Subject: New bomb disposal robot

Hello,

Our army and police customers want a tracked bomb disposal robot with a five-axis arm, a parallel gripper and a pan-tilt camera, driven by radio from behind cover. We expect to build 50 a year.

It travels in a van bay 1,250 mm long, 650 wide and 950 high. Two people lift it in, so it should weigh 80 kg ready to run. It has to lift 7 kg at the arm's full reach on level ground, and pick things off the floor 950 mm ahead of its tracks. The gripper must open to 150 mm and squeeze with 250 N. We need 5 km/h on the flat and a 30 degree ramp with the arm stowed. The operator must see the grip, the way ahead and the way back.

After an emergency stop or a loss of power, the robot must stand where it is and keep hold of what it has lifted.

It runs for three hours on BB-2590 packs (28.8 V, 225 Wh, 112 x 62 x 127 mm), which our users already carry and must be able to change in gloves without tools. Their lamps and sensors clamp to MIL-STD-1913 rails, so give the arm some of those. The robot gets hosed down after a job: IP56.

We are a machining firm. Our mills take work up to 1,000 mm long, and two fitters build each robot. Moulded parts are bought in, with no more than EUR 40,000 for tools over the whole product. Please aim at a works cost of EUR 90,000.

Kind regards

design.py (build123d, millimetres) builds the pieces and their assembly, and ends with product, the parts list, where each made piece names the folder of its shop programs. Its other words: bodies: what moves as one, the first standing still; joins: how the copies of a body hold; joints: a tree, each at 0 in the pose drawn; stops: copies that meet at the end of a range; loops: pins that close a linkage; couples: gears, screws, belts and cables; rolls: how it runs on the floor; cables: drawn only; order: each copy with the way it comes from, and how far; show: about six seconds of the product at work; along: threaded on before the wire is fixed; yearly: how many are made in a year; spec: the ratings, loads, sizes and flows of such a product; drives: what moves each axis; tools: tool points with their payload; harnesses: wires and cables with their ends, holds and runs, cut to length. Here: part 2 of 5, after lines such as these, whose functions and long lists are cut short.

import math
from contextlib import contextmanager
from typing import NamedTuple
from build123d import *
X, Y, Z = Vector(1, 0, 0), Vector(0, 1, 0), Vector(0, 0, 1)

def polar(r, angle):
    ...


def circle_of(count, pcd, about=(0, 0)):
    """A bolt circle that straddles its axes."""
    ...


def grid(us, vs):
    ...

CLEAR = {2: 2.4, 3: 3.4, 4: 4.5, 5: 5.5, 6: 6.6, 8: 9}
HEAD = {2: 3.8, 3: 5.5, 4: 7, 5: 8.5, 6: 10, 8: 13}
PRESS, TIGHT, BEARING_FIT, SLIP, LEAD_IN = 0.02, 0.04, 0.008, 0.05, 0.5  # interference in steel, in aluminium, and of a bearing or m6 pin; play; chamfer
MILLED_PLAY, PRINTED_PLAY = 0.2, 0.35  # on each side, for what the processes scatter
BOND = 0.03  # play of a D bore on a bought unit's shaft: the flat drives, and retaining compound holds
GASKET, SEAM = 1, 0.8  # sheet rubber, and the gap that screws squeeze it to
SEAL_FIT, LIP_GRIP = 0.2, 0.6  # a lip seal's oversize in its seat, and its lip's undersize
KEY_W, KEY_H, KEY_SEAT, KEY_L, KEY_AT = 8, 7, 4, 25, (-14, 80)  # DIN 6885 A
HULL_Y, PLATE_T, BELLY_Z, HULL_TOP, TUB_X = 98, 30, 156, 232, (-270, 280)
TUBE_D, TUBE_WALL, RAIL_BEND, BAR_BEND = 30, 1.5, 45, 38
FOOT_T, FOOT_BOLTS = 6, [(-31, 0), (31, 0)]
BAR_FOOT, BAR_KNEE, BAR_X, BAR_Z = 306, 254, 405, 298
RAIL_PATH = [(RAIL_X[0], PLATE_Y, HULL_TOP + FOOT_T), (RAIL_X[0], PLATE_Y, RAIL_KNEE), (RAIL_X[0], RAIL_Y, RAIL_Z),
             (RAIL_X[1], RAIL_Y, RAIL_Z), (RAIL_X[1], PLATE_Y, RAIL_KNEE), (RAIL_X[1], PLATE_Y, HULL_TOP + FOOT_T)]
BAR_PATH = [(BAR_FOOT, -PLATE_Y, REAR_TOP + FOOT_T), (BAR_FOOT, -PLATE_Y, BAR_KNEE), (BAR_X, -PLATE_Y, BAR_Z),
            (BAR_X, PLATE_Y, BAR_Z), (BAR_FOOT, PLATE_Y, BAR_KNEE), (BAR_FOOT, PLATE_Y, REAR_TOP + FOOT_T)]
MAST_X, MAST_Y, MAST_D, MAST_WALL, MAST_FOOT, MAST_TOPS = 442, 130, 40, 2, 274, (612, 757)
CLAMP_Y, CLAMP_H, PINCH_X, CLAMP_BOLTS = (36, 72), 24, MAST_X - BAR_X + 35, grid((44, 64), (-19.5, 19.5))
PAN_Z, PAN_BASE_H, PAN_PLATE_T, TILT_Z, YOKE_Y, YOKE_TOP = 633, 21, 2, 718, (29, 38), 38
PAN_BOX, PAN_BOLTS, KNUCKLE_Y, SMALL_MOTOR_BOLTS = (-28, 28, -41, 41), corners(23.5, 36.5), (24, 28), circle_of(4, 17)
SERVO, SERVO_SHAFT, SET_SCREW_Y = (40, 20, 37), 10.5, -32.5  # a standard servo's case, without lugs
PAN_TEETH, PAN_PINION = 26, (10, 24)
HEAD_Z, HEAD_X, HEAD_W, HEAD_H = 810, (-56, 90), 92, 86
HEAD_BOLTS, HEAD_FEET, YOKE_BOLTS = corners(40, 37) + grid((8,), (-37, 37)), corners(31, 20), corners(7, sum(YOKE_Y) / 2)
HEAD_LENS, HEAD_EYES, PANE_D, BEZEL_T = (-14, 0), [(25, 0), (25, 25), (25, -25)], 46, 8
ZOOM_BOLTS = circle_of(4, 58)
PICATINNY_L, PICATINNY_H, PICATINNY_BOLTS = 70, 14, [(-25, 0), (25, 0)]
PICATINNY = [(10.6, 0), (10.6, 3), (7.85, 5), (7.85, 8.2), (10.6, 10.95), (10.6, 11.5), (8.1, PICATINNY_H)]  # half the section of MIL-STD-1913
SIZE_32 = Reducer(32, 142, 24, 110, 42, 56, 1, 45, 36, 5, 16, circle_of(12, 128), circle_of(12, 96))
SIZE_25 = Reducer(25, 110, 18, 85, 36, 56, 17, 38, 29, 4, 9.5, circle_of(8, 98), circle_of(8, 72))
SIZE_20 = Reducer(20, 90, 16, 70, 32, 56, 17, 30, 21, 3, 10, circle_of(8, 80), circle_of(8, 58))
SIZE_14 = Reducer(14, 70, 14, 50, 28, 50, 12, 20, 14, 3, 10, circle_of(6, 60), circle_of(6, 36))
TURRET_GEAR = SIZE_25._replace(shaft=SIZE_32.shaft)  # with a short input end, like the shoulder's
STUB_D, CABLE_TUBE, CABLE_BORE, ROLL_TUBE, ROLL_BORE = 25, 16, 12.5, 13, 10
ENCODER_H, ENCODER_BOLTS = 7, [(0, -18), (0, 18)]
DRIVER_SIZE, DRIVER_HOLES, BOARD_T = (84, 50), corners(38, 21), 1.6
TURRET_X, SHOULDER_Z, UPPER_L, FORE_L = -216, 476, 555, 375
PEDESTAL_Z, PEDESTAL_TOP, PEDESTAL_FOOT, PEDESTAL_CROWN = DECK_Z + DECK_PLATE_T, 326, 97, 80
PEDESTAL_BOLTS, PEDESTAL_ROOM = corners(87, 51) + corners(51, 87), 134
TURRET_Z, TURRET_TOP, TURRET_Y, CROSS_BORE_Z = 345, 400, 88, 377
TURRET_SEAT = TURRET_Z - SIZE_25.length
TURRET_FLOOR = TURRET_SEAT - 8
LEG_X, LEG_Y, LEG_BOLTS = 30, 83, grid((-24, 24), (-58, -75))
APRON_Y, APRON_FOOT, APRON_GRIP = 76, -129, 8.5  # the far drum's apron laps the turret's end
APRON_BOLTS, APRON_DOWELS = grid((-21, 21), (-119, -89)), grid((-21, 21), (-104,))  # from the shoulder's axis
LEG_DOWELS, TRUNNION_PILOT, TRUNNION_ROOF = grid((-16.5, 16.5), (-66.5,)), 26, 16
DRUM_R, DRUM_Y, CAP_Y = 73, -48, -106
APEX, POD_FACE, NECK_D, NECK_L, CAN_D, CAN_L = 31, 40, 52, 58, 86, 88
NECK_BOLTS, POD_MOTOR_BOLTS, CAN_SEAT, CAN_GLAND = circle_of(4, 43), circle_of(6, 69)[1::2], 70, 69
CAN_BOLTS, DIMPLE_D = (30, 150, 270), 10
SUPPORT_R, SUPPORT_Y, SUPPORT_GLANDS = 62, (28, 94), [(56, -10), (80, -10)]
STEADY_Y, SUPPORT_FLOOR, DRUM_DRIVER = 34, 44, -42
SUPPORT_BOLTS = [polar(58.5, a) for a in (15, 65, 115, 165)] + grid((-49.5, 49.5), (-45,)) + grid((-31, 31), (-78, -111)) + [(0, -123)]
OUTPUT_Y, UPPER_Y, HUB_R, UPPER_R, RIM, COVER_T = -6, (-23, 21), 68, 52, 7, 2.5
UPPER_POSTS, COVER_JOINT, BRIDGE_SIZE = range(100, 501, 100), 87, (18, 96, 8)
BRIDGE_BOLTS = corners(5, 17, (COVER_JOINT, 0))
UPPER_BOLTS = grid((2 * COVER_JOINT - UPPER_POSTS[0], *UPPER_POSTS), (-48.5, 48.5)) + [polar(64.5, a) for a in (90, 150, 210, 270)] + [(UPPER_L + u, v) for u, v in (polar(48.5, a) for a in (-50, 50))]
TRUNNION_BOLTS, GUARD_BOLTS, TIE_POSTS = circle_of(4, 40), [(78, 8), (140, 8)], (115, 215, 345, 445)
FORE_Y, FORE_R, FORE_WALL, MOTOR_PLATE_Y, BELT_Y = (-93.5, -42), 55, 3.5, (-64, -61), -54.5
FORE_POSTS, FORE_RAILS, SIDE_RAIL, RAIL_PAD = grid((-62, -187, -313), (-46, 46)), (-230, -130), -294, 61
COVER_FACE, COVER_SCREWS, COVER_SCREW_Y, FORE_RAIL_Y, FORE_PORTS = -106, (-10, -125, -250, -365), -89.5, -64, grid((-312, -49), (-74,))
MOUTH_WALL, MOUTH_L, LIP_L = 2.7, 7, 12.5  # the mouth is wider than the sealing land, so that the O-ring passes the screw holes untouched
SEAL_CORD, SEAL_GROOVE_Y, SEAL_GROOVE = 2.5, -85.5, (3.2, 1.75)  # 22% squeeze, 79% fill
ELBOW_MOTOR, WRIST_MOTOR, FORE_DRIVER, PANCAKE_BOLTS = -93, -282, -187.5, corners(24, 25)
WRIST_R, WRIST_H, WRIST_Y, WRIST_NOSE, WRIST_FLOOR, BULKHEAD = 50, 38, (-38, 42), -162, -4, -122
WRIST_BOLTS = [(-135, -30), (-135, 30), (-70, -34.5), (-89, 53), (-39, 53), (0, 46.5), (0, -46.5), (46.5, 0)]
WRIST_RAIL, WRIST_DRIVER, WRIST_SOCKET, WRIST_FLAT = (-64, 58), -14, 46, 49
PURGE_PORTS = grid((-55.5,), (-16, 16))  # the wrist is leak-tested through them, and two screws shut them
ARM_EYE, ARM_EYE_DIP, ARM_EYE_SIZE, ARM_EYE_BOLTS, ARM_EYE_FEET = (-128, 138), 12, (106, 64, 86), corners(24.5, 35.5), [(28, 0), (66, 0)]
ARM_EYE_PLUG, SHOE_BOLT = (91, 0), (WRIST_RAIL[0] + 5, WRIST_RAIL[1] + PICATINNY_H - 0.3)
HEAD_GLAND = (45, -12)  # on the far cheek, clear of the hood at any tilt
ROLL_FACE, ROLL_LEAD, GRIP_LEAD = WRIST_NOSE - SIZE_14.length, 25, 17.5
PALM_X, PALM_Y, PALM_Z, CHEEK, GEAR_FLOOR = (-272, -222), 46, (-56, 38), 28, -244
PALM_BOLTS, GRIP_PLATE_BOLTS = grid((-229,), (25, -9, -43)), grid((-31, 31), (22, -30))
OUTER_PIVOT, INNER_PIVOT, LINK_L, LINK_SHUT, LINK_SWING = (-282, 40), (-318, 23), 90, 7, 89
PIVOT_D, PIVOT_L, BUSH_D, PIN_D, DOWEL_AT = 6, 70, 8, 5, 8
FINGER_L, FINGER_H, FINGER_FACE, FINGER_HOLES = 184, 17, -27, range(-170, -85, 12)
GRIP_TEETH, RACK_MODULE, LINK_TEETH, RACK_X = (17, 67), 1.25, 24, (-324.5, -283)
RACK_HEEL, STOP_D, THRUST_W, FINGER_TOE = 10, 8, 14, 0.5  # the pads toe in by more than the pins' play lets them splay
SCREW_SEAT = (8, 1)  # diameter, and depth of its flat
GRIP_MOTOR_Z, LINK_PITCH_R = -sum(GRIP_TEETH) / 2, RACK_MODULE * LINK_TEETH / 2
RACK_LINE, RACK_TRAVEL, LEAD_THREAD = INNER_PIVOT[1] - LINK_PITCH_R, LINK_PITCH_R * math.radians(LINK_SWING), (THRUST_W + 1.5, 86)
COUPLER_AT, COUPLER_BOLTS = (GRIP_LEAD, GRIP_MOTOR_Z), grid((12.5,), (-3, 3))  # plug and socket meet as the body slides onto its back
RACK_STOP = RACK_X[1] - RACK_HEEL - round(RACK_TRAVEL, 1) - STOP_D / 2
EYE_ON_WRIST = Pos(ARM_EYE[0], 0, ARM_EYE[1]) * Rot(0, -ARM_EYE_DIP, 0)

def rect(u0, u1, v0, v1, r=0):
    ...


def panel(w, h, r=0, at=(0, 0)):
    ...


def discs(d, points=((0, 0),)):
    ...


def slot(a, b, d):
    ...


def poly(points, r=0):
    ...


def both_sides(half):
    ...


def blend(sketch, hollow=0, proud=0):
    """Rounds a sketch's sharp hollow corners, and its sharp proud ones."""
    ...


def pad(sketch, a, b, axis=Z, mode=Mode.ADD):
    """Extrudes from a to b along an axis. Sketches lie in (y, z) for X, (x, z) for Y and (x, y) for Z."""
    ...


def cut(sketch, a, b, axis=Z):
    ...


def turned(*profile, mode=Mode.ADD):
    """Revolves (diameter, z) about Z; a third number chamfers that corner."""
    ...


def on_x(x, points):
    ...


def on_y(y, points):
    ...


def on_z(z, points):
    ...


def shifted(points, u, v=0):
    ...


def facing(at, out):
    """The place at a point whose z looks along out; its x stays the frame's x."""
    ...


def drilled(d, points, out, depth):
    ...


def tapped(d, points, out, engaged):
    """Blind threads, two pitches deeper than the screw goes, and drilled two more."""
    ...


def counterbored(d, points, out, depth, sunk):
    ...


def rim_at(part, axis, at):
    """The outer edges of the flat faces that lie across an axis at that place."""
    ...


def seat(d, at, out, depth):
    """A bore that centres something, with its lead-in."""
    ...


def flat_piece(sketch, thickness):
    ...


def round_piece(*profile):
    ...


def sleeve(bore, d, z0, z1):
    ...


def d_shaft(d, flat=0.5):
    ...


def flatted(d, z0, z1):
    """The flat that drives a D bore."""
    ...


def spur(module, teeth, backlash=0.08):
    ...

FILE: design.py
# ================================================================ rails and masts
def bent_tube(points, radius):
    with BuildPart() as p:
        with BuildLine() as path:
            FilletPolyline(*points, radius=radius)
        sweep(Pos(points[0]) * (discs(TUBE_D) - discs(TUBE_D - 2 * TUBE_WALL)), path.wire())
    return p.part


def make_lifting_rail():
    return bent_tube(RAIL_PATH, RAIL_BEND)


def make_rear_bar():
    return bent_tube(BAR_PATH, BAR_BEND)


def make_rail_foot():
    return flat_piece(panel(84, PLATE_T, 8) - discs(CLEAR[8], [*FOOT_BOLTS, (0, 0)]), FOOT_T)  # the middle hole vents the weld


def make_mast_bracket():
    """Origin on the rear bar's axis. Turned over, it serves the other side."""
    x, (y0, y1) = MAST_X - BAR_X, CLAMP_Y
    with BuildPart() as p:
        pad(blend(poly([(1, y0), (21, y0), (36, 60), (x + 12, MAST_Y), (x - 12, MAST_Y), (19, y1), (1, y1)]) + discs(56, [(x, MAST_Y)]) + rect(x, PINCH_X + 9, MAST_Y - 12, MAST_Y + 12, 4), 6.5), -CLAMP_H, CLAMP_H)
        cut([discs(MAST_D, [(x, MAST_Y)]), rect(x, PINCH_X + 10, MAST_Y - 3.25, MAST_Y + 3.25)], -CLAMP_H, CLAMP_H)
        cut(discs(TUBE_D), y0, y1 + 1, Y)
        tapped(4, on_x(1, CLAMP_BOLTS), -X, 8)
        drilled(CLEAR[6], [(PINCH_X, MAST_Y + 12, 0)], Y, 12)
        drilled(6, [(PINCH_X, MAST_Y, 0)], Y, 14)
    return p.part


def make_clamp_cap():
    with BuildPart() as p:
        pad(blend(poly([(-1, -CLAMP_H), (-11, -CLAMP_H), (-11, -14.5), (-20, -7), (-20, 7), (-11, 14.5), (-11, CLAMP_H), (-1, CLAMP_H)]), 3.6) - discs(TUBE_D), *CLAMP_Y, Y)
        drilled(CLEAR[4], on_x(-11, CLAMP_BOLTS), -X, 10)
    return p.part


def make_camera_mast():
    return sleeve(MAST_D - 2 * MAST_WALL, MAST_D, MAST_FOOT, MAST_TOPS[0])


def make_aerial_mast():  # of plastic, for the aerial inside it
    return sleeve(MAST_D - 2 * MAST_WALL, MAST_D, MAST_FOOT, MAST_TOPS[1])


def make_mast_sleeve():
    return round_piece((MAST_D + 0.1, 0, LEAD_IN), (48, 0, LEAD_IN), (48, 84, 2), (MAST_D + 0.1, 84, LEAD_IN))


def make_mast_foot():
    plug = MAST_D - 2 * MAST_WALL - 0.1
    with BuildPart() as p:
        turned((0, -24), (46, -24, 8), (46, 0), (plug, 0), (plug, 14, LEAD_IN), (30, 14), (30, -18), (0, -18))
        drilled(12, [(-24, 0, -9)], -X, 12)
    return p.part


MAST_EYE = Pos(0, 0, 30) * Rot(0, -105, 0)  # looks ahead and a little down


def make_mast_head():
    with BuildPart() as p:
        with Locations(MAST_EYE):
            Cylinder(29, 44)
            Cylinder(22, 68)
        fillet(p.edges().filter_by(GeomType.CIRCLE).filter_by(lambda e: e.radius > 28 or (e.arc_center - MAST_EYE.position).length > 30), 6)
        extrude(MAST_EYE * discs(7, circle_of(10, 61)), 22, both=True, mode=Mode.SUBTRACT)
        pad(discs(46), -14, 14)
        pad(discs(9, [(0, -6)]), 20, 34, X)
        cut(discs(MAST_D + 2 * PRINTED_PLAY), -14, 0)
        cut(discs(32), 0, 42)
        drilled(19.4, [(MAST_EYE * Pos(0, 0, 35)).position], MAST_EYE.z_axis.direction, 50)
    return p.part


def make_accessory_rail():
    """MIL-STD-1913: 21.2 wide, slots of 5.23 at 10.01."""
    with BuildPart() as p:
        pad(poly(both_sides(PICATINNY)), -PICATINNY_L / 2, PICATINNY_L / 2, X)
        cut([panel(5.23, 30, 0, ((k - 2.5) * 10.01, 0)) for k in range(6)], PICATINNY_H - 3, PICATINNY_H)
        counterbored(4, on_z(PICATINNY_H, PICATINNY_BOLTS), Z, PICATINNY_H, 8.5)
    return p.part


# ================================================================ pan-tilt head
def make_mast_cap():
    """z = 0 is the pan base's underside. Its spigot carries two 6803 and the fixed gear."""
    top = MAST_TOPS[0] - PAN_Z
    with BuildPart() as p:
        turned((MAST_D + 0.1, top - 16, LEAD_IN), (47, top - 16, 1), (47, top - 2), (62, top - 2, 1.5), (62, top + 9, 1.5), (44, top + 9), (44, -1.5, LEAD_IN), (28, -1.5), (28, -0.4), (19.5, -0.4), (19.5, 1),
               (17 + BEARING_FIT, 1), (17 + BEARING_FIT, 19, LEAD_IN), (CABLE_BORE, 19), (CABLE_BORE, top), (MAST_D + 0.1, top))
        cut(discs(13, [polar(35, a) for a in range(0, 360, 45)]), top - 2, top + 9)
    return p.part


def make_pan_base():
    with BuildPart() as p:
        pad(rect(*PAN_BOX, 5), 0, PAN_BASE_H)
        chamfer(rim_at(p.part, Z, 0), 1)
        cut(slot((0, 0), PAN_PINION, PAN_TEETH + 4), 12.5, PAN_BASE_H)
        cut(discs(23.5), 0, PAN_BASE_H)
        cut(discs(9, [PAN_PINION]), 11, PAN_BASE_H)
        seat(26 - BEARING_FIT, (0, 0, 0), -Z, 11)
        cut(discs(CLEAR[3], PAN_BOLTS), 0, PAN_BASE_H)
    return p.part


def make_pan_plate():
    return flat_piece(rect(*PAN_BOX, 5) - discs(8.2) - discs(CLEAR[3], PAN_BOLTS) - Pos(*PAN_PINION) * (discs(10.2) + discs(CLEAR[2], SMALL_MOTOR_BOLTS)), PAN_PLATE_T)


def make_pan_gear():
    with BuildPart() as p:
        pad(spur(1, PAN_TEETH), 0, 5)
        pad(discs(19.5), -2, 0)
        cut(discs(17 - TIGHT), -2, 5)
    return p.part


def make_pan_pinion():
    return flat_piece(spur(1, PAN_TEETH) - d_shaft(6 + BOND), 5)


def make_pan_hood():
    """The pan servo stands across its far side. The tilt servo hangs from the knuckle's near cheek, and goes in from below."""
    foot, axis, (inner, outer) = PAN_BASE_H + PAN_PLATE_T, TILT_Z - PAN_Z, KNUCKLE_Y
    with BuildPart() as p:
        pad(rect(*PAN_BOX, 5), foot, 66.5)
        pad(rect(-25, 25, foot, axis) + discs(50, [(0, axis)]), -outer, outer, Y)
        cut(panel(50, 76, 14), foot, 64)
        cut(panel(38, 2 * inner, 8.5), foot, axis + 12)
        for way in (-1, 1):
            cut(rect(-12, 12, foot + 5, 60, 4.5), way * (PAN_BOX[3] - 0.8), way * PAN_BOX[3], Y)
        cut(rect(-45, -23.5, 6 - outer, outer - 6, 6.5), 66.5, axis + 25)  # a panel down the knuckle's front
        cut(discs(23, [(0, axis)]), 0, outer, Y)
        cut(discs(10 + SLIP, [(0, axis)]), -outer, 0, Y)
        counterbored(2, on_y(-outer, shifted(SMALL_MOTOR_BOLTS, 0, axis)), -Y, 5, 2)
        tapped(3, on_z(foot, PAN_BOLTS), -Z, 7)
    return p.part


def make_tilt_trunnion():
    return round_piece((8, 0, 1), (23 + TIGHT, 0, LEAD_IN), (23 + TIGHT, 4.8), (12 - SLIP, 4.8), (12 - SLIP, 14, LEAD_IN), (8, 14, LEAD_IN))


def yoke_arm(bore):
    half = (YOKE_Y[1] - YOKE_Y[0]) / 2
    pad(blend(discs(36) + rect(-12, 12, 0, YOKE_TOP), 7.5) - discs(bore), -half, half, Y)
    tapped(4, on_z(YOKE_TOP, [(x, 0) for x, _ in YOKE_BOLTS[::2]]), Z, 7)


def make_yoke_drive_arm():
    with BuildPart() as p:
        yoke_arm(6)
        face = (YOKE_Y[0] - YOKE_Y[1]) / 2
        pad(discs(26) - discs(6), face - 4, face, Y)
        chamfer(rim_at(p.part, Y, face - 4), 2.5)
        drilled(4, [(18, SET_SCREW_Y + sum(YOKE_Y) / 2, 0)], X, 17)  # set screw on the shaft's flat
    return p.part


def make_yoke_idle_arm():
    with BuildPart() as p:
        yoke_arm(12)
    return p.part


def make_yoke_plate():
    top = HEAD_Z - HEAD_H / 2 - TILT_Z
    with BuildPart() as p:
        pad(panel(74, 2 * YOKE_Y[1] + 2, 10) - discs(CLEAR[4], HEAD_FEET), YOKE_TOP, top)
        counterbored(4, on_z(top, YOKE_BOLTS), Z, top - YOKE_TOP, 6)
    return p.part


def make_head_shell():
    with BuildPart() as p:
        pad(panel(HEAD_W, HEAD_H, 8) - blend(panel(HEAD_W - 8, HEAD_H - 10, 15) - discs(8, HEAD_BOLTS[4:]), proud=15), *HEAD_X, X)
        for way, x in zip((-1, 1), HEAD_X):
            tapped(3, on_x(x, HEAD_BOLTS), X * way, 6)
            cut([slot((-38, z), (14, z), 7) for z in (-21, -7, 7, 21)], way * (HEAD_W / 2 - 1.5), way * HEAD_W / 2, Y)
        drilled(4, on_z(-HEAD_H / 2, HEAD_FEET), -Z, 6)
        drilled(12, on_y(HEAD_W / 2, [HEAD_GLAND]), Y, 6)
    return p.part


def zoom_window(at):
    """Through a bezel whose back is z = 0: the pane's recess, and the zoom block's four screws."""
    cut(discs(38, [at]), 0, BEZEL_T)
    cut(discs(PANE_D + 2, [at]), BEZEL_T - 3, BEZEL_T)
    counterbored(3, on_z(BEZEL_T, shifted(ZOOM_BOLTS, *at)), Z, BEZEL_T, 3)


def make_head_bezel():
    with BuildPart() as p:
        pad(panel(HEAD_W, HEAD_H, 8), 0, BEZEL_T)
        chamfer(rim_at(p.part, Z, BEZEL_T), 1.5)
        zoom_window(HEAD_LENS)
        cut(discs(19.1, HEAD_EYES), 0, BEZEL_T)
        cut([panel(21.5, 21.5, 5.5, at) for at in HEAD_EYES[1:]], BEZEL_T - 2, BEZEL_T)
        counterbored(3, on_z(BEZEL_T, HEAD_BOLTS), Z, BEZEL_T, 2)
    return p.part


def make_head_back():
    with BuildPart() as p:
        pad(panel(HEAD_W, HEAD_H, 8) - discs(CLEAR[3], HEAD_BOLTS), 0, 4)
        chamfer(rim_at(p.part, Z, 4), 2)
    return p.part


# ================================================================ turret and shoulder
def make_pedestal():
    """A ribbed frustum; the turret gear's output stands still on its floor."""
    foot, crown, boss = PEDESTAL_FOOT, PEDESTAL_CROWN, TURRET_Z - 2
    slope = poly(both_sides([(foot, PEDESTAL_Z), (foot, PEDESTAL_Z + 8), (crown, PEDESTAL_TOP)]))
    with BuildPart() as p:
        pad(blend(panel(2 * foot, 2 * crown) + panel(2 * crown, 2 * foot), 6.5), PEDESTAL_Z, PEDESTAL_TOP)
        for axis in (X, Y):
            pad(slope, -foot, foot, axis, Mode.INTERSECT)
        cut([Rot(0, 0, a) * rect(crown - 6, foot + 10, v - 22.5, v + 22.5, 6.5) for a in range(0, 360, 90) for v in (-51, 0, 51)], PEDESTAL_Z + 8, PEDESTAL_TOP)
        pad(discs(138), PEDESTAL_TOP, boss)
        chamfer(rim_at(p.part, Z, boss), 3)
        seat(120, (0, 0, boss), Z, 6)
        cut(discs(SIZE_25.d + 3), TURRET_SEAT + 3, boss)
        seat(SIZE_25.output + SLIP, (0, 0, TURRET_SEAT + 3), Z, 3)
        cut([panel(PEDESTAL_ROOM, PEDESTAL_ROOM, 12), discs(CLEAR[6], PEDESTAL_BOLTS)], PEDESTAL_Z, TURRET_FLOOR)
        cut(blend(panel(PEDESTAL_ROOM, PEDESTAL_ROOM, 12) - discs(SIZE_25.d + 12) - [panel(140, 50), panel(50, 140)], proud=5.25), TURRET_FLOOR, PEDESTAL_TOP - 5)  # hollow corners
        cut([discs(CABLE_TUBE + 2), discs(CLEAR[4], SIZE_25.output_bolts), discs(3, ENCODER_BOLTS)], TURRET_FLOOR, TURRET_SEAT)
        drilled(16, [(crown - 6, 0, PEDESTAL_Z + 20)], X, 8)
    return p.part


def pod_port(y, z, open_to):
    """The channel, pilot and threads for a motor neck that points to the rear."""
    cut(slot((y, z), open_to, NECK_D + 3), POD_FACE, 80, X)
    seat(36, (POD_FACE, y, z), X, 4)
    drilled(30, [(POD_FACE, y, z)], X, 20)
    tapped(4, on_x(POD_FACE, shifted(NECK_BOLTS, y, z)), X, 8)


def make_turret_body():
    with BuildPart() as p:
        pad(blend(discs(140) + rect(-LEG_X - 6, LEG_X + 6, -TURRET_Y, APRON_Y, 8), 12), TURRET_Z, TURRET_TOP)
        chamfer(rim_at(p.part, Z, TURRET_TOP), 5)
        seat(SIZE_25.pilot + SLIP, (0, 0, TURRET_Z), -Z, 3)
        cut(discs(55), TURRET_Z, TURRET_TOP - 8)
        cut(discs(CABLE_TUBE), TURRET_Z, TURRET_TOP)
        cut(discs(20, [(0, CROSS_BORE_Z)]), -TURRET_Y, APRON_Y, Y)
        pod_port(0, TURRET_Z + APEX, (0, TURRET_TOP))
        tapped(4, on_z(TURRET_Z, SIZE_25.ring_bolts), -Z, 6.5)
        cut(discs(5, LEG_DOWELS), TURRET_Z, TURRET_TOP)
        cut(discs(6.5, LEG_DOWELS), TURRET_Z, TURRET_TOP - 16)
        cut(discs(12.5, [polar(37.5, a) for a in (50, 128, 149, 170, 190, 211, 232, 310)]), TURRET_Z, TURRET_TOP - 6)  # lighten it
        cut(discs(11, [polar(61.5, a) for a in (-48, -36, 36, 48, *range(132, 229, 12))]), TURRET_Z, TURRET_TOP - 6)
        counterbored(6, on_z(TURRET_Z, LEG_BOLTS), -Z, TURRET_TOP - TURRET_Z, 32)
        tapped(6, on_y(APRON_Y, shifted(APRON_BOLTS, 0, SHOULDER_Z)), Y, 12)
        drilled(5, on_y(APRON_Y, shifted(APRON_DOWELS, 0, SHOULDER_Z)), Y, 13.5)
    return p.part


def input_stub(gear):
    """Pressed into the gear's hollow input shaft, it carries the bevel wheel."""
    spigot = gear.bore + TIGHT
    with BuildPart() as p:
        turned((19, -17, LEAD_IN), (STUB_D, -17, LEAD_IN), (STUB_D, -3), (gear.bore + 5, -3), (gear.bore + 5, -gear.shaft), (spigot, -gear.shaft), (spigot, 15, LEAD_IN), (gear.bore - 6, 15), (gear.bore - 6, 1), (19, 1))
        flatted(STUB_D, -17, -3)
    return p.part


def make_turret_stub():
    return input_stub(TURRET_GEAR)


def make_shoulder_stub():
    return input_stub(SIZE_32)


def make_turret_plug():
    return round_piece((0, -10), (20 + TIGHT, -10, 1), (20 + TIGHT, 0), (32, 0), (32, 4, 1.5), (0, 4))


def make_turret_tube():
    low = TURRET_FLOOR - ENCODER_H + 0.5
    with BuildPart() as p:
        turned((CABLE_BORE, low, LEAD_IN), (CABLE_TUBE - SLIP, low, LEAD_IN), (CABLE_TUBE - SLIP, TURRET_TOP - 9), (CABLE_TUBE + TIGHT, TURRET_TOP - 8), (CABLE_TUBE + TIGHT, TURRET_TOP),
               (22, TURRET_TOP), (22, TURRET_TOP + 2, LEAD_IN), (0, TURRET_TOP + 2), (0, CROSS_BORE_Z + 10), (CABLE_BORE, CROSS_BORE_Z + 10))
        flatted(CABLE_TUBE - SLIP, low, low + ENCODER_H)
        cut(slot((0, CROSS_BORE_Z - 4), (0, CROSS_BORE_Z + 4), 10), 0, CABLE_TUBE, Y)
    return p.part


def make_shoulder_housing():
    """The near drum: it carries the shoulder gear and closes round the bevel pair."""
    foot = TURRET_TOP - SHOULDER_Z
    leg, nose = rect(-LEG_X, LEG_X, foot, 0), discs(72) + rect(0, POD_FACE, -NECK_D / 2, NECK_D / 2)
    web = discs(62) - discs(34) - [Rot(0, 0, 72 * k) * rect(0, 40, -1.5, 1.5) for k in range(5)]
    with BuildPart() as p:
        for d, y in ((2 * DRUM_R, -58), (114, -64), (96, -72)):
            pad(blend(discs(d) + leg, 6.5), y, DRUM_Y, Y)
        pad(blend(nose + leg, 6.5), -LEG_Y, DRUM_Y, Y)
        pad(nose, CAP_Y, DRUM_Y, Y)
        rib = blend(discs(71) + slot((0, 0), (45.5, 0), 3), 6.5) & rect(20, 50, -20, 20)  # the cap's ribs run on over the drum
        pad([Rot(0, 0, 72 * k) * rib for k in (1, 2)], -75, -72, Y)
        cut([blend(web, proud=2.2), discs(28) - discs(19)], CAP_Y, CAP_Y + 1.5, Y)
        cut([rect(way * 3, way * 17, foot + 5, -42, 5.5) for way in (-1, 1)], -LEG_Y, -72, Y)
        seat(SIZE_32.pilot + SLIP, (0, DRUM_Y, 0), Y, 3)
        cut(discs(55), CAP_Y + 6, DRUM_Y, Y)
        drilled(5, on_y(DRUM_Y, [q for q in SIZE_32.ring_bolts if q[1] > -60]), Y, 10)
        tapped(5, on_y(DRUM_Y, [q for q in SIZE_32.ring_bolts if q[1] < -60]), Y, 9)
        pod_port(DRUM_Y - APEX, 0, (CAP_Y, 0))
        tapped(6, on_z(foot, LEG_BOLTS), -Z, 12)
        drilled(5 + SLIP / 2, on_z(foot, LEG_DOWELS), -Z, 8.5)  # the dowels are tight in the turret, and slide in here
    return p.part


def support_drum():
    foot = TURRET_TOP + 0.5 - SHOULDER_Z
    return blend(discs(2 * SUPPORT_R) + poly([(-53, 0), (SUPPORT_R, 0), (SUPPORT_R, -22), (53, -36), (53, -66), (44, foot), (-44, foot), (-53, -66)]), 8.5)


def support_outline():
    return blend(support_drum() + rect(-LEG_X - 5, LEG_X + 5, APRON_FOOT, 0, 8), 6.5)


def support_room():
    return blend(discs(2 * (SUPPORT_R - RIM)) + rect(-46, 46, DRUM_DRIVER - 29, 0, 8.5), 4)


def support_duct():
    """From the turret's cross bore up the apron."""
    return slot((0, CROSS_BORE_Z - SHOULDER_Z), (0, 0), 23)


def make_shoulder_support():
    """The far drum: lip seal, steady bearing, output encoder, slip ring and driver board. It slides onto the trunnion and two dowels,
    and four screws under its cover hold its apron to the turret's end, so that it comes off with the arm on the robot."""
    (y0, y1), posts = SUPPORT_Y, shifted(DRIVER_HOLES, 0, DRUM_DRIVER)
    with BuildPart() as p:
        pad(support_drum(), y0, APRON_Y, Y)
        pad(support_outline(), APRON_Y, y1, Y)
        cut(support_room(), SUPPORT_FLOOR, y1, Y)
        cut([blend((support_room() & rect(-60, 60, -14, 60)) - discs(46), proud=8.5), rect(-32, 32, DRUM_DRIVER - 29, -24, 8.5)], y0 + 3.5, SUPPORT_FLOOR, Y)
        cut(support_duct(), APRON_Y + 4, y1, Y)
        cut([discs(26), discs(20, [(0, CROSS_BORE_Z - SHOULDER_Z)]), discs(5 + SLIP / 2, APRON_DOWELS)], y0, y1, Y)
        seat(SEALS["Steady seal"][1], (0, y0, 0), -Y, SEALS["Steady seal"][2])
        seat(30 - BEARING_FIT, (0, STEADY_Y - 1, 0), -Y, 8)
        tapped(3, on_y(SUPPORT_FLOOR, ENCODER_BOLTS + posts), Y, 6)
        tapped(3, on_y(y1, SUPPORT_BOLTS), Y, 7)
        counterbored(6, on_y(y1, APRON_BOLTS), Y, y1 - APRON_Y, y1 - APRON_Y - APRON_GRIP)
        drilled(12, on_x(SUPPORT_R, SUPPORT_GLANDS), X, 14)
    return p.part


def make_support_cover():
    return flat_piece(support_outline() - discs(CLEAR[3], SUPPORT_BOLTS), COVER_T)


def make_support_gasket():
    return flat_piece(support_outline() - support_room() - support_duct() - discs(CLEAR[3], SUPPORT_BOLTS), GASKET)


def round_can(r, z):
    return [((*polar(r, a), z), Vector(polar(1, a))) for a in CAN_BOLTS]


def make_motor_neck():
    top, spigot = CAN_SEAT + 9, CAN_D - 8 - SLIP
    with BuildPart() as p:
        turned((33, -3), (36 - SLIP, -3, LEAD_IN), (36 - SLIP, 0), (NECK_D, 0), (NECK_D, NECK_L - 8), (66, NECK_L - 8, 1.5), (66, NECK_L), (CAN_D, NECK_L, 3), (CAN_D, CAN_SEAT, LEAD_IN),
               (spigot, CAN_SEAT), (spigot, top, LEAD_IN), (33, top, LEAD_IN))
        counterbored(4, on_z(top, NECK_BOLTS), Z, top, top - 52)
        tapped(3, on_z(top, POD_MOTOR_BOLTS), Z, 5)
        for out in (X, Y, -X, -Y):
            drilled(DIMPLE_D, [out * NECK_D / 2 + Z * z for z in (10, 41)], out, 4)
        for at, out in round_can(spigot / 2, CAN_SEAT + 4.5):
            tapped(3, [at], out, 6)
    return p.part


def make_motor_can():
    with BuildPart() as p:
        turned((CAN_D - 8, 0, LEAD_IN), (CAN_D, 0, LEAD_IN), (CAN_D, 13), (CAN_D - 1.2, 13), (CAN_D - 1.2, 16), (CAN_D, 16), (CAN_D, CAN_L, 3), (0, CAN_L), (0, CAN_L - 3), (CAN_D - 8, CAN_L - 3))
        for at, out in round_can(CAN_D / 2, 4.5):
            drilled(CLEAR[3], [at], out, 6)
        drilled(12, [(CAN_D / 2, 0, CAN_GLAND)], X, 8)
    return p.part


# ================================================================ upper arm
def upper_outline(less=0):
    return blend(discs(2 * (HUB_R - less)) + slot((0, 0), (UPPER_L, 0), 2 * (UPPER_R - less)), 40 + less)


def upper_bays():
    """Between the cover's screws the walls are thinned to 4."""
    return [rect(a + 2, b - 2, 4 - UPPER_R, UPPER_R - 4, 9) for a, b in zip(UPPER_POSTS, UPPER_POSTS[1:])]


def bridge_outline(play=0):
    return panel(BRIDGE_SIZE[0] + 2 * play, BRIDGE_SIZE[1] + 2 * play, 2.8, (COVER_JOINT, 0))


def make_upper_arm():
    near, far = UPPER_Y
    panels = [poly([(108, 32), (176, 32), (212, -30), (144, -30)], 3), poly([(188, 32), (284, 32), (322, -30), (224, -30)], 3), poly([(296, 32), (470, 32), (436, -30), (334, -30)], 3)]
    with BuildPart() as p:
        pad(upper_outline(), near, far, Y)
        chamfer(rim_at(p.part, Y, near), 3)
        cut(upper_outline(RIM), 0, far, Y)
        cut(rect(HUB_R - 2, UPPER_L - UPPER_R - 2, RIM - UPPER_R, UPPER_R - RIM, 9), near + 4, 0, Y)
        cut(upper_bays(), near + 4, far, Y)
        cut(panels, near, near + 1.5, Y)
        for gear, x in ((SIZE_32, 0), (SIZE_25, UPPER_L)):
            seat(gear.output + 10, (x, near, 0), -Y, 6)
            cut(discs(gear.output + 3, [(x, 0)]), near, OUTPUT_Y - 3, Y)
            seat(gear.output + SLIP, (x, OUTPUT_Y - 3, 0), -Y, 3)
            cut(discs(CLEAR[gear.screw], shifted(gear.output_bolts, x)), OUTPUT_Y, 0, Y)
        seat(CABLE_TUBE, (UPPER_L, 0, 0), Y, -OUTPUT_Y)
        seat(TRUNNION_PILOT, (0, 0, 0), Y, -OUTPUT_Y)
        cut(discs(4, TRUNNION_BOLTS), OUTPUT_Y, 0, Y)
        cut(bridge_outline(MILLED_PLAY), far - BRIDGE_SIZE[2], far, Y)
        tapped(3, on_y(far, UPPER_BOLTS), Y, 7)
        drilled(3, on_z(UPPER_R, GUARD_BOLTS), Z, RIM + 1)
    return p.part


def make_cover_bridge():
    """Lies across the upper arm under the joint of its two covers, and each draws it up against the gasket."""
    with BuildPart() as p:
        pad(bridge_outline(), 0, BRIDGE_SIZE[2])
        tapped(3, on_z(BRIDGE_SIZE[2], BRIDGE_BOLTS), Z, 4.5)
    return p.part


def upper_cover(x0, x1):
    return flat_piece((upper_outline() & rect(x0, x1, -2 * HUB_R, 2 * HUB_R)) - discs(CLEAR[3], UPPER_BOLTS + BRIDGE_BOLTS) - discs(21), COVER_T)


def make_trunnion_cover():
    return upper_cover(-2 * HUB_R, COVER_JOINT - 0.25)


def make_upper_arm_cover():
    """Ends clear of the far drum. It goes on after the bus is laid, and lifts off by itself over the bus's plug and the elbow's screws."""
    return upper_cover(COVER_JOINT + 0.25, 2 * UPPER_L)

def make_upper_arm_gasket():
    return flat_piece(upper_outline() - (upper_outline(RIM) - bridge_outline()) - upper_bays() - discs(CLEAR[3], UPPER_BOLTS + BRIDGE_BOLTS), GASKET)


def make_shoulder_trunnion():
    """z is the robot's y. It stands on the arm's floor, in a pilot that is bored with the gear's seat, and passes freely through the cover. The lip seal runs on its hard anodised neck."""
    land, journal, tip = UPPER_Y[1] + SEAM - 2.4, STEADY_Y, SUPPORT_FLOOR + ENCODER_H
    with BuildPart() as p:
        turned((22, -4), (TRUNNION_PILOT - PRESS, -4, LEAD_IN), (TRUNNION_PILOT - PRESS, 0), (50, 0), (50, 5, LEAD_IN), (30, 5), (30, land, LEAD_IN), (20, land), (20, journal, LEAD_IN), (17 + BEARING_FIT, journal), (17 + BEARING_FIT, journal + 8, 0.3),
               (CABLE_TUBE - SLIP, journal + 8), (CABLE_TUBE - SLIP, tip, LEAD_IN), (CABLE_BORE, tip, LEAD_IN), (CABLE_BORE, TRUNNION_ROOF, LEAD_IN), (22, TRUNNION_ROOF))
        cut(rect(-7.5, 7.5, 5, TRUNNION_ROOF, 3.5), 0, 25, X)  # the wires' way into the arm
        cut(discs(CLEAR[4], TRUNNION_BOLTS), 0, 5)
        flatted(CABLE_TUBE - SLIP, tip - ENCODER_H - 0.5, tip)
    return p.part


def make_stow_guard():
    """A rubbing strip on the upper arm, under the folded wrist."""
    with BuildPart() as p:
        pad(poly([(62, 0), (62, 7), (70, 12), (88, 12), (96, 8), (146, 8), (160, 2), (160, 0)]), -2, 18, Y)
        counterbored(3, on_z(12, GUARD_BOLTS), Z, 12, 8)
    return p.part


def hollow_shaft(floor):
    """From a link's floor, through the gear, to the far face of the encoder in the forearm."""
    tip = ENCODER_H - MOTOR_PLATE_Y[0] + floor
    with BuildPart() as p:
        turned((CABLE_BORE, -2, 1), (22, -2, LEAD_IN), (22, 0), (CABLE_TUBE + TIGHT, 0), (CABLE_TUBE + TIGHT, 6), (CABLE_TUBE - SLIP, 7), (CABLE_TUBE - SLIP, tip, LEAD_IN), (CABLE_BORE, tip, LEAD_IN))
        flatted(CABLE_TUBE - SLIP, tip - ENCODER_H - 0.5, tip)
    return p.part


def make_cable_tube():
    return hollow_shaft(0)


def make_wrist_tube():
    return hollow_shaft(WRIST_FLOOR)


# ================================================================ forearm
def fore_outline(less=0):
    return slot((-FORE_L, 0), (0, 0), 2 * (FORE_R - less))


def round_forearm(less=0):
    """Where the cover's screws enter the forearm's edge, and the way that they look."""
    r = FORE_R - less
    ends = [((r, COVER_SCREW_Y, 0), X), ((-FORE_L - r, COVER_SCREW_Y, 0), -X)]
    return ends + [((x, COVER_SCREW_Y, way * r), Z * way) for x in COVER_SCREWS for way in (-1, 1)]


def make_forearm():
    near, far = FORE_Y
    with BuildPart() as p:
        pad(fore_outline(), near, far, Y)
        pad([rect(x - 37, x + 37, -76, far) for x in FORE_RAILS], FORE_R - 1, RAIL_PAD)
        cut(fore_outline(FORE_WALL), near, MOTOR_PLATE_Y[1], Y)
        cut(fore_outline(MOUTH_WALL), near, near + MOUTH_L, Y)
        chamfer(p.faces().filter_by(Plane.XZ).sort_by(Axis.Y)[1].inner_wires()[0].edges(), LEAD_IN)
        cut(blend(fore_outline(FORE_WALL) - [slot((x, z), (x, 2 * z), 10) for x, z in FORE_POSTS], proud=5.25), near, far - 7, Y)
        cut(rect(-FORE_L + 52, -60, -38, 38, 9), near, far - 3, Y)
        for gear, x in ((SIZE_25, 0), (SIZE_20, -FORE_L)):
            seat(gear.pilot + SLIP, (x, far, 0), Y, 7)
            drilled(gear.screw, on_y(far, shifted(gear.ring_bolts, x)), Y, 7)
        tapped(3, on_y(MOTOR_PLATE_Y[1], FORE_POSTS), -Y, 5)
        drilled(4, on_z(RAIL_PAD, [q for x in FORE_RAILS for q in shifted(PICATINNY_BOLTS, x, FORE_RAIL_Y)]), Z, RAIL_PAD - FORE_R + FORE_WALL)
        drilled(12, on_z(FORE_R, FORE_PORTS), Z, FORE_WALL)
        for at, out in round_forearm():
            drilled(CLEAR[3], [at], out, FORE_WALL + 1)
    return p.part


def make_forearm_cover():
    """Its lip carries an O-ring that seals in the forearm's bore. The screws enter blind threads on the ring's wet side."""
    rim, lip, spigot = FORE_Y[0], FORE_WALL + MILLED_PLAY, MOUTH_WALL + SLIP
    band = poly([(-268, -50), (-204, -50), (-162, 50), (-226, 50)])
    with BuildPart() as p:
        pad(fore_outline(), rim - 5, rim, Y)
        chamfer(rim_at(p.part, Y, rim - 5), 3.5)
        pad(blend(slot((-FORE_L, 0), (-8, 0), 72) + band, 4.5, 4.5), COVER_FACE, rim - 5, Y)
        chamfer(rim_at(p.part, Y, COVER_FACE), 4)
        pad(discs(44, [(-FORE_L, 0)]), COVER_FACE - 5, COVER_FACE, Y)
        chamfer(rim_at(p.part, Y, COVER_FACE - 5), 2)
        cut([slot((x - 23, -55), (x + 23, 55), 4.2) for x in (-229, -215, -201)], COVER_FACE, COVER_FACE + 2.5, Y)
        cut(poly([(-184, -18), (-18, -18), (-18, 18), (-169, 18)], 3), COVER_FACE, COVER_FACE + 3, Y)
        pad(fore_outline(spigot), rim, rim + MOUTH_L - 0.5, Y)
        pad(fore_outline(lip), rim, rim + LIP_L, Y)
        chamfer(rim_at(p.part, Y, rim + LIP_L), LEAD_IN)
        cut(fore_outline() - fore_outline(lip + SEAL_GROOVE[1]), SEAL_GROOVE_Y, SEAL_GROOVE_Y + SEAL_GROOVE[0], Y)
        bosses = discs(10, [(x, z) for (x, _, z), _ in round_forearm(lip + 3.5)])
        cut(blend(fore_outline(lip + 3.5) - bosses, proud=4.5), rim - 2.5, rim + LIP_L, Y)
        hollow = slot((-FORE_L, 0), (-8, 0), 62)
        cut(blend(hollow + poly([(-259, -42), (-206, -42), (-171, 42), (-224, 42)]), proud=4.5), COVER_FACE + 5, rim, Y)
        cut(blend(hollow & rect(-2 * FORE_L, SIDE_RAIL - 32, -40, 40), proud=4.5), COVER_FACE + 2.5, rim, Y)
        drilled(4, on_y(COVER_FACE, shifted(PICATINNY_BOLTS, SIDE_RAIL)), -Y, 5)
        for at, out in round_forearm(spigot):
            tapped(3, [at], out, 5.3)
    return p.part


def make_motor_plate():
    """Carries motors, encoders and driver. Through a window beside each motor a finger leads the belt onto its pulley and tries its tension."""
    motors, axes = (ELBOW_MOTOR, WRIST_MOTOR), (0, -FORE_L)
    threads = [q for x in motors for q in shifted(PANCAKE_BOLTS, x)] + [q for x in axes for q in shifted(ENCODER_BOLTS, x)] + shifted(DRIVER_HOLES, FORE_DRIVER)
    windows = [blend(rect(axis + way * 18, motor - way * 31, -36, 36, 6) + rect(motor - way * 40, motor + way * 18, -18, 18, 8), 3) for axis, motor, way in zip(axes, motors, (-1, 1))]
    return flat_piece(fore_outline(FORE_WALL + 0.5) - windows - panel(62, 70, 8, (FORE_DRIVER, 0)) - discs(23, grid(axes, (0,))) - discs(CLEAR[3], FORE_POSTS) - discs(3, threads), 3)


# ================================================================ wrist
def wrist_drum(less=0):
    """With a flat for the camera's socket."""
    return discs(2 * (WRIST_R - less)) - Rot(0, 0, WRIST_SOCKET) * rect(WRIST_FLAT - less, WRIST_R + 1, -15, 15)


def wrist_outline():
    x, top = WRIST_RAIL
    return blend(wrist_drum() + poly([(0, -WRIST_H), (WRIST_NOSE + 12, -WRIST_H), (WRIST_NOSE + 12, WRIST_H), (x - 50, WRIST_H), (x - 37, top), (x + 37, top), (0, WRIST_H)]), 8.5)


def wrist_loft(to):
    """The hollow under the camera's rail."""
    return rect(-101, to, 0, WRIST_RAIL[1] - 12, 8.5) + rect(-84, min(to, -44), 0, WRIST_RAIL[1] - 4, 8.5)


def wrist_room():
    return blend(wrist_drum(RIM) + rect(BULKHEAD, 0, RIM - WRIST_H, WRIST_H - RIM, 8.5), 10) + wrist_loft(-33)


WRIST_PORT = Rot(0, -WRIST_SOCKET, 0) * facing((WRIST_FLAT, 26, 0), X)


def make_wrist_housing():
    (near, far), output = WRIST_Y, FORE_Y[1] + SIZE_20.length
    with BuildPart() as p:
        pad(wrist_outline(), near, far, Y)
        pad(discs(2 * WRIST_H - 2), WRIST_NOSE, WRIST_NOSE + 12, X)
        for angle in (45, 135):  # facets on the near front corners
            extrude(Rot(angle, 0, 0) * Pos(WRIST_NOSE + 12, 0, 41) * (Plane.XZ * poly([(0, 0), (15, 15), (0, 15)])), 20, both=True, mode=Mode.SUBTRACT)
        drilled(4, on_y(near, PURGE_PORTS), -Y, 12)
        cut(discs(3.3, PURGE_PORTS), near, WRIST_FLOOR, Y)
        cut(wrist_room(), WRIST_FLOOR, far, Y)
        cut(rect(BULKHEAD, -59, RIM - WRIST_H, WRIST_H - RIM, 8.5) + wrist_loft(-59), near + 6, WRIST_FLOOR, Y)
        cut([slot((-110, z), (-60, z), 8) for z in (-8, 8, 24)], near, near + 3.5, Y)
        seat(SIZE_20.d + 6, (0, near, 0), -Y, 6)
        cut(discs(SIZE_20.d + 2), near, output - 3, Y)
        seat(SIZE_20.output + SLIP, (0, output - 3, 0), -Y, 3)
        cut(discs(CLEAR[3], SIZE_20.output_bolts), output, WRIST_FLOOR, Y)
        seat(CABLE_TUBE, (0, WRIST_FLOOR, 0), Y, 6)
        tapped(3, on_y(WRIST_FLOOR, shifted(DRIVER_HOLES, WRIST_DRIVER)), Y, 5)
        tapped(3, on_y(far, WRIST_BOLTS), Y, 7)
        seat(SIZE_14.pilot + SLIP, (WRIST_NOSE, 0, 0), -X, 20)  # the roll motor's stator
        cut(discs(46 + SLIP), WRIST_NOSE, BULKHEAD - 6, X)  # its brake
        seat(26 - BEARING_FIT, (BULKHEAD - 6, 0, 0), -X, 5)  # its tail bearing
        cut([discs(23), discs(3, ENCODER_BOLTS), discs(10.5, [(ROLL_LEAD, 0)])], WRIST_NOSE, BULKHEAD, X)
        tapped(3, on_x(WRIST_NOSE, SIZE_14.ring_bolts), -X, 6)
        tapped(4, on_z(WRIST_RAIL[1], shifted(PICATINNY_BOLTS, WRIST_RAIL[0])), Z, 7)
        drilled(16, [WRIST_PORT.position], WRIST_PORT.z_axis.direction, 10)
    return p.part


def make_wrist_cover():
    return flat_piece(wrist_outline() - discs(CLEAR[3], WRIST_BOLTS), COVER_T)


def make_wrist_gasket():
    return flat_piece(wrist_outline() - wrist_room() - discs(CLEAR[3], WRIST_BOLTS), GASKET)


def make_roll_collar():
    """z = 0 lies on the roll gear's output."""
    top, skirt = ROLL_FACE - PALM_X[1] - 4, SIZE_14.ring - SIZE_14.length + 1
    with BuildPart() as p:
        turned((SIZE_14.output + SLIP, skirt, LEAD_IN), (66, skirt, 1), (66, 4, 3), (46, 4), (46, top), (26, top), (26, top + 2, LEAD_IN), (22, top + 2, LEAD_IN), (22, 10), (ROLL_TUBE, 10), (ROLL_TUBE, 0), (SIZE_14.output + SLIP, 0))
        cut(discs(CLEAR[3], SIZE_14.output_bolts), 0, top)
        cut(discs(9, circle_of(8, 70)), -6, 4)
    return p.part


def make_roll_tube():
    tail = ROLL_FACE - BULKHEAD - ENCODER_H + 0.5
    with BuildPart() as p:
        turned((ROLL_BORE, tail, LEAD_IN), (ROLL_TUBE - SLIP, tail, LEAD_IN), (ROLL_TUBE - SLIP, -1), (ROLL_TUBE + TIGHT, 0), (ROLL_TUBE + TIGHT, 10, LEAD_IN), (ROLL_BORE, 10, LEAD_IN))
        flatted(ROLL_TUBE - SLIP, tail, tail + ENCODER_H)
    return p.part


def make_roll_shaft():
    """Carries the roll motor's rotor and brake hub, from the gear's input end to a 6803 in the bulkhead."""
    tail, socket = WRIST_NOSE - BULKHEAD + 1, SIZE_14.shaft_d - TIGHT
    with BuildPart() as p:
        turned((SIZE_14.bore, tail), (17 + BEARING_FIT, tail, LEAD_IN), (17 + BEARING_FIT, tail + 5), (19.5, tail + 5), (19.5, tail + 6), (STUB_D, tail + 6, 0.3), (STUB_D, -3), (socket, -3, LEAD_IN), (socket, -SIZE_14.shaft), (SIZE_14.bore, -SIZE_14.shaft))
        flatted(STUB_D, tail, -5)
    return p.part


def arm_eye_outline():
    _, w, h = ARM_EYE_SIZE
    return poly(both_sides([(w / 2 - 5, -h / 2), (w / 2, 5 - h / 2), (w / 2, h / 2 - 5), (w / 2 - 5, h / 2)]), 3)


def make_arm_camera_shell():
    length, w, h = ARM_EYE_SIZE
    with BuildPart() as p:
        pad(arm_eye_outline(), 0, length, X)
        chamfer(rim_at(p.part, X, length), 2.5)
        cut(panel(w - 8, h - 10, 17), 0, length - 7, X)
        for way in (-1, 1):
            cut(rect(12, 60, -28, 28, 6), way * (w / 2 - 1), way * w / 2, Y)
            cut([slot((21, z), (51, z), 13) for z in (-18, 0, 18)], way * (w / 2 - 1.8), way * w / 2, Y)
        tapped(3, on_x(0, ARM_EYE_BOLTS), -X, 6)
        drilled(4, on_z(-h / 2, ARM_EYE_FEET), -Z, 6)
        drilled(12, on_z(-h / 2, [ARM_EYE_PLUG]), -Z, 6)
    return p.part


def make_arm_camera_bezel():
    with BuildPart() as p:
        pad(arm_eye_outline(), 0, BEZEL_T)
        chamfer(rim_at(p.part, Z, BEZEL_T), 1.5)
        pad(rect(-18, 18, -40, -36, 1.5), BEZEL_T, BEZEL_T + 8)  # a brow against sun and rain
        zoom_window((0, 0))
        counterbored(3, on_z(BEZEL_T, ARM_EYE_BOLTS), Z, BEZEL_T, 2)
    return p.part


def make_camera_shoe():
    """In the wrist's frame. It slides onto the MIL-STD-1913 rail; a cross screw lies in one of the slots and draws the slit jaws shut, as they are drawn."""
    x, z = WRIST_RAIL
    sole = EYE_ON_WRIST * Pos(0, 0, -ARM_EYE_SIZE[2] / 2)
    a, b = ((sole * Pos(u, 0)).position for u in (6, 80))
    with BuildPart() as p:
        pad(poly([(x - 30, z + 5.5), (x + 30, z + 5.5), (x + 30, z + 32), (b.X + 3, b.Z - 18), (b.X, b.Z), (a.X, a.Z), (a.X + 1, a.Z - 5), (x - 32, a.Z - 8)]), -18, 18, Y)
        cut(Pos(0, z) * poly(both_sides([(u + SLIP, v) for u, v in PICATINNY])), x - 60, x + 60, X)
        counterbored(4, [(sole * Pos(u, v, -60)).position for u, v in ARM_EYE_FEET], -sole.z_axis.direction, 60, 53)
        cut(rect(-1, 1, z, z + 27), x - 60, x + 60, X)
        cut(discs(CLEAR[5], [SHOE_BOLT]), -18, 18, Y)
        drilled(6.4, on_y(18, [SHOE_BOLT]), Y, 5.8)  # the screw pulls the insert against this floor
    return p.part


# ================================================================ gripper
def pivots():
    return [(x, way * y) for x, y in (OUTER_PIVOT, INNER_PIVOT) for way in (1, -1)]


def make_gripper_body():
    (front, back), (low, top) = PALM_X, PALM_Z
    plan = [(x, y) for y, x in both_sides([(PALM_Y, back), (PALM_Y, -289), (31, -298), (31, -324), (25, -330)])]
    with BuildPart() as p:
        pad(blend(poly(plan), 10.5), low, top)
        chamfer(rim_at(p.part, Z, top), 2)
        cut(panel(2 * PALM_Y + 2, 2 * CHEEK), -331, front, X)
        cut(rect(4 - PALM_Y, PALM_Y - 4, low + 2.5, top - 2.8, 4.5), GEAR_FLOOR, back, X)
        cut(slot((0, GRIP_MOTOR_Z), (11, GRIP_MOTOR_Z), 23), -314, GEAR_FLOOR, X)
        cut([rect(way * 19, way * (PALM_Y - 4), -25, 17, 4.5) for way in (-1, 1)] + [rect(-26, 26, 20, top - 4, 4.5)], front + 4, GEAR_FLOOR, X)
        cut([rect(4 - PALM_Y, -15, low + 3, -35, 5.5), rect(26, PALM_Y - 4, low + 3, -35, 5.5)], front - 2, GEAR_FLOOR, X)
        seat(30 - BEARING_FIT, (GEAR_FLOOR, 0, 0), X, THRUST_W)
        cut(discs(24), front, GEAR_FLOOR, X)
        cut(discs(STOP_D, [(RACK_STOP, 0)]), low, top)
        tapped(3, on_x(GEAR_FLOOR, GRIP_PLATE_BOLTS), X, 5)
        drilled(PIVOT_D, on_z(top, pivots()), Z, PIVOT_L + 5)
        cut(discs(PIVOT_D - 0.2, pivots()), low, top)  # to drive the pins out
        for way in (-1, 1):
            drilled(CLEAR[3], on_y(way * PALM_Y, PALM_BOLTS), Y * way, 5)
    return p.part


def make_gripper_back():
    back, (low, top) = PALM_X[1], PALM_Z
    with BuildPart() as p:
        pad(rect(-PALM_Y, PALM_Y, low, top, 3) - discs(26 + SLIP) - discs(CLEAR[3], SIZE_14.output_bolts) - discs(2, shifted(COUPLER_BOLTS, *COUPLER_AT)), back, back + 4, X)
        for way in (-1, 1):
            pad(rect(way * 35, way * (PALM_Y - 4 - MILLED_PLAY), low + 7, top - 7, 2), back - 13, back, X)
            drilled(3, on_y(way * (PALM_Y - 4), PALM_BOLTS), Y * way, 8)
    return p.part


def make_grip_motor_plate():
    motor, socket = Pos(0, GRIP_MOTOR_Z) * (discs(10.2) + discs(CLEAR[2], SMALL_MOTOR_BOLTS)), Pos(*COUPLER_AT) * (discs(10.2) + discs(2, COUPLER_BOLTS))
    return flat_piece(rect(-37, 37, PALM_Z[0] + 3, 28, 4) - discs(22) - discs(CLEAR[3], GRIP_PLATE_BOLTS) - motor - socket, 2)


def make_grip_pinion():
    return flat_piece(spur(1, GRIP_TEETH[0]) - d_shaft(6 + BOND), 6)


def make_screw_gear():
    return flat_piece(spur(1, GRIP_TEETH[1]) - d_shaft(*SCREW_SEAT) - discs(14, circle_of(6, 38)), 5)


def make_lead_screw():
    """z = 0 is the collar's face on the bearing. Its M8 thread locks itself, and keeps the grip without power; a nut on it clamps the bearing against the collar."""
    (start, tip), (d, flat) = LEAD_THREAD, SCREW_SEAT
    with BuildPart() as p:
        turned((0, -10), (d + PRESS, -10, 0.3), (d + PRESS, -5), (14, -5), (14, 0), (10 + BEARING_FIT, 0), (10 + BEARING_FIT, THRUST_W - 2), (6.2, THRUST_W - 2), (6.2, start), (8, start), (8, tip, 1), (0, tip))
        cut(rect(d / 2 - flat, d, -d, d), -10, -5)
    return p.part


def rack_gaps():
    step = math.pi * RACK_MODULE
    return [INNER_PIVOT[0] + k * step for k in range(-1, 9)]


def rack_blank():
    with BuildPart() as p:
        pad(panel(2 * (RACK_LINE + RACK_MODULE), 22) - discs(8), *RACK_X, X)
        pad(panel(2 * (RACK_LINE + RACK_MODULE), 2 * (CHEEK - MILLED_PLAY)) - discs(8), RACK_X[1] - RACK_HEEL, RACK_X[1], X)
    return p.part


def make_rack_nut():  # its heel slides between the cheeks, and meets two pins when the fingers are open
    wide = lambda deep: math.pi * RACK_MODULE / 4 + 0.04 - deep * math.tan(math.radians(20))
    gap = poly(both_sides([(wide(deep), RACK_LINE - deep) for deep in (1.25 * RACK_MODULE, -1.1 * RACK_MODULE)]))
    with BuildPart() as p:
        add(rack_blank())
        cut([Pos(x, 0) * Rot(0, 0, a) * gap for x in rack_gaps() for a in (0, 180)], -CHEEK, CHEEK)
    return p.part


def make_link_pinion():
    return flat_piece(spur(RACK_MODULE, LINK_TEETH) - discs(BUSH_D) - discs(PIN_D, [polar(-DOWEL_AT, LINK_SHUT)]), 20)


def make_inner_link():
    """From its pivot toward -x; it forks round the pinion and round the finger."""
    half = CHEEK - MILLED_PLAY
    with BuildPart() as p:
        pad(blend(discs(22) + slot((0, 0), (-LINK_L, 0), 10), 8), -half, half)
        cut([discs(PIVOT_D + SLIP), discs(PIN_D, [(-DOWEL_AT, 0), (-LINK_L, 0)])], -half, half)
        cut([rect(-20, 20, -10 - MILLED_PLAY, 10 + MILLED_PLAY, 3.5), rect(-LINK_L - 20, -LINK_L + 40, -FINGER_H - MILLED_PLAY, FINGER_H + MILLED_PLAY, 3.5)], -12, 12, Y)
    return p.part


def make_outer_link():
    """A strut with two windows. Its rails lie on the pins' line; only the bar between them gives way to the pinion."""
    half, ends = CHEEK - MILLED_PLAY, [(0, 0), (-LINK_L, 0)]
    with BuildPart() as p:
        pad(blend(poly(shifted(both_sides(shifted([(-11, -0.8), (-4, -5.5), (5.5, -5.5), (5.5, 9)], LINK_L / 2)), -LINK_L / 2)), 6.5, 5), -half, half)
        cut([discs(PIVOT_D + SLIP), discs(PIN_D, ends[1:])], -half, half)
        cut([slot((-20, z), (-LINK_L + 24, z), 16) for z in (-13, 13)] + [rect(-LINK_L - 20, -LINK_L + 11.5, -FINGER_H - MILLED_PLAY, FINGER_H + MILLED_PLAY, 2.5)], -6, 10, Y)
        cut(rect(-54, -22, -13, 13), -6, 4.5, Y)
    return p.part


def make_finger():
    """Origin at the outer knuckle; it grips toward -y."""
    knuckle = (INNER_PIVOT[0] - OUTER_PIVOT[0], INNER_PIVOT[1] - OUTER_PIVOT[1])
    back = [(-9, 12), (-48, 8), (-78, -9)]
    with BuildPart() as p:
        pad(blend(poly([(5, -4), (5, 4), *back, (-FINGER_L, -13), (-FINGER_L, FINGER_FACE), (-40, FINGER_FACE + (FINGER_L - 40) * math.tan(math.radians(FINGER_TOE))), (-29, -22)]), 12, 2), -FINGER_H, FINGER_H)
        pad(poly([(-11, 11), (-47, 7.3), (-72, -8), (-44, -8), (-11, -3)], 2), -25, 25)
        cut([discs(PIN_D + SLIP, [(0, 0), knuckle]), discs(5.5, grid(FINGER_HOLES, (-19.5,)))], -FINGER_H, FINGER_H)
        cut(discs(4.5, grid([x + 6 for x in FINGER_HOLES], (-9, 9))), FINGER_FACE, 0, Y)
        drilled(4.5, on_y(14, grid((-18, -29, -40), (-11, 11))), Y, 12)
    return p.part


def make_finger_pad():
    return flat_piece(rect(3 - FINGER_L, -60, 1 - FINGER_H, FINGER_H - 1, 2), 2)


# ================================================================ bought parts, to their catalogue sizes
def make_cap_screw(d, length):
    with BuildPart() as p:
        turned((0, -length), (d, -length, min(0.12 * d, 0.6)), (d, 0), (HEAD[d], 0), (HEAD[d], d, d / 10), (0, d))
        cut(poly(circle_of(6, 0.92 * d)), 0.45 * d, d)
    return p.part


def make_button_screw(d, length):
    with BuildPart() as p:
        turned((0, -length), (d, -length, 0.12 * d), (d, 0), (1.9 * d, 0), (1.9 * d, 0.08 * d), (1.73 * d, 0.22 * d), (1.35 * d, 0.42 * d), (0.8 * d, 0.55 * d), (0, 0.55 * d))
        cut(poly(circle_of(6, 0.72 * d)), 0.2 * d, d)
    return p.part


def make_set_screw(d, length):
    with BuildPart() as p:
        turned((0, -length), (d, -length, 0.12 * d), (d, 0), (0, 0))
        cut(poly(circle_of(6, 0.58 * d)), -d / 2, 0)
    return p.part


def make_thumb_screw(d, length):
    with BuildPart() as p:
        turned((0, -length), (d, -length, 0.5), (d, 0), (2 * d, 0), (2 * d, 5), (15, 5), (15, 14, 1), (0, 14))
        cut(discs(2.5, circle_of(10, 16)), 5, 14)
    return p.part


def make_door_screw():
    """A swing bolt, with its origin in the eye. Its tip is staked, so the nut can't come off."""
    with BuildPart() as p:
        pad(discs(14), -3.5, 3.5, Y)
        turned((0, 0), (6, 0), (6, 39.4), (7, 39.4), (7, 40), (0, 40))
        cut(discs(6 + SLIP), -3.5, 3.5, Y)
    return p.part


def make_door_nut():
    with BuildPart() as p:
        turned((6, 0), (12, 0), (12, 10), (24, 10, LEAD_IN), (24, 15, LEAD_IN), (6, 15))
        cut(discs(3, circle_of(16, 25.5)), 10, 15)
    return p.part


def make_o_ring(bore, cord):
    with BuildPart() as p:
        Torus((bore + cord) / 2, cord / 2)
    return p.part


def make_forearm_seal():
    """As it lies in the cover's groove."""
    inset = FORE_WALL + (MILLED_PLAY + SEAL_GROOVE[1]) / 2
    with BuildPart() as p:
        path = fore_outline(inset).wire()
        sweep(Plane(path @ 0, z_dir=path % 0) * discs(SEAL_CORD), path)
    return p.part


def make_rod(d, z0, z1, *edge):
    return round_piece((0, z0), (d, z0, *edge), (d, z1, *edge), (0, z1))


def make_keyed_ring(d, z0, z1):
    with BuildPart() as p:
        pad(discs(d) - d_shaft(STUB_D + BOND), z0, z1)
    return p.part


def make_lock_nut():
    with BuildPart() as p:
        pad(poly(circle_of(6, 15)).rotate(Axis.Z, 30) - discs(8), 0, 6.8)
        turned((8, 6.8), (12.2, 6.8), (10.4, 9.2), (8, 9.2))
    return p.part


def make_lip_seal(bore, d, width):
    return round_piece((bore + 1.5, 0), (d + SEAL_FIT, 0), (d + SEAL_FIT, width), (bore + 1.5, width), (bore - LIP_GRIP, width / 2 + 0.3), (bore - LIP_GRIP, width / 2 - 0.3))


def make_key():
    return flat_piece(slot((0, (KEY_W - KEY_L) / 2), (0, (KEY_L - KEY_W) / 2), KEY_W), KEY_H)


def make_circlip(groove):
    return flat_piece(discs(1.25 * groove) - discs(groove) - rect(0, 20, -1.5, 1.5), 1.2)
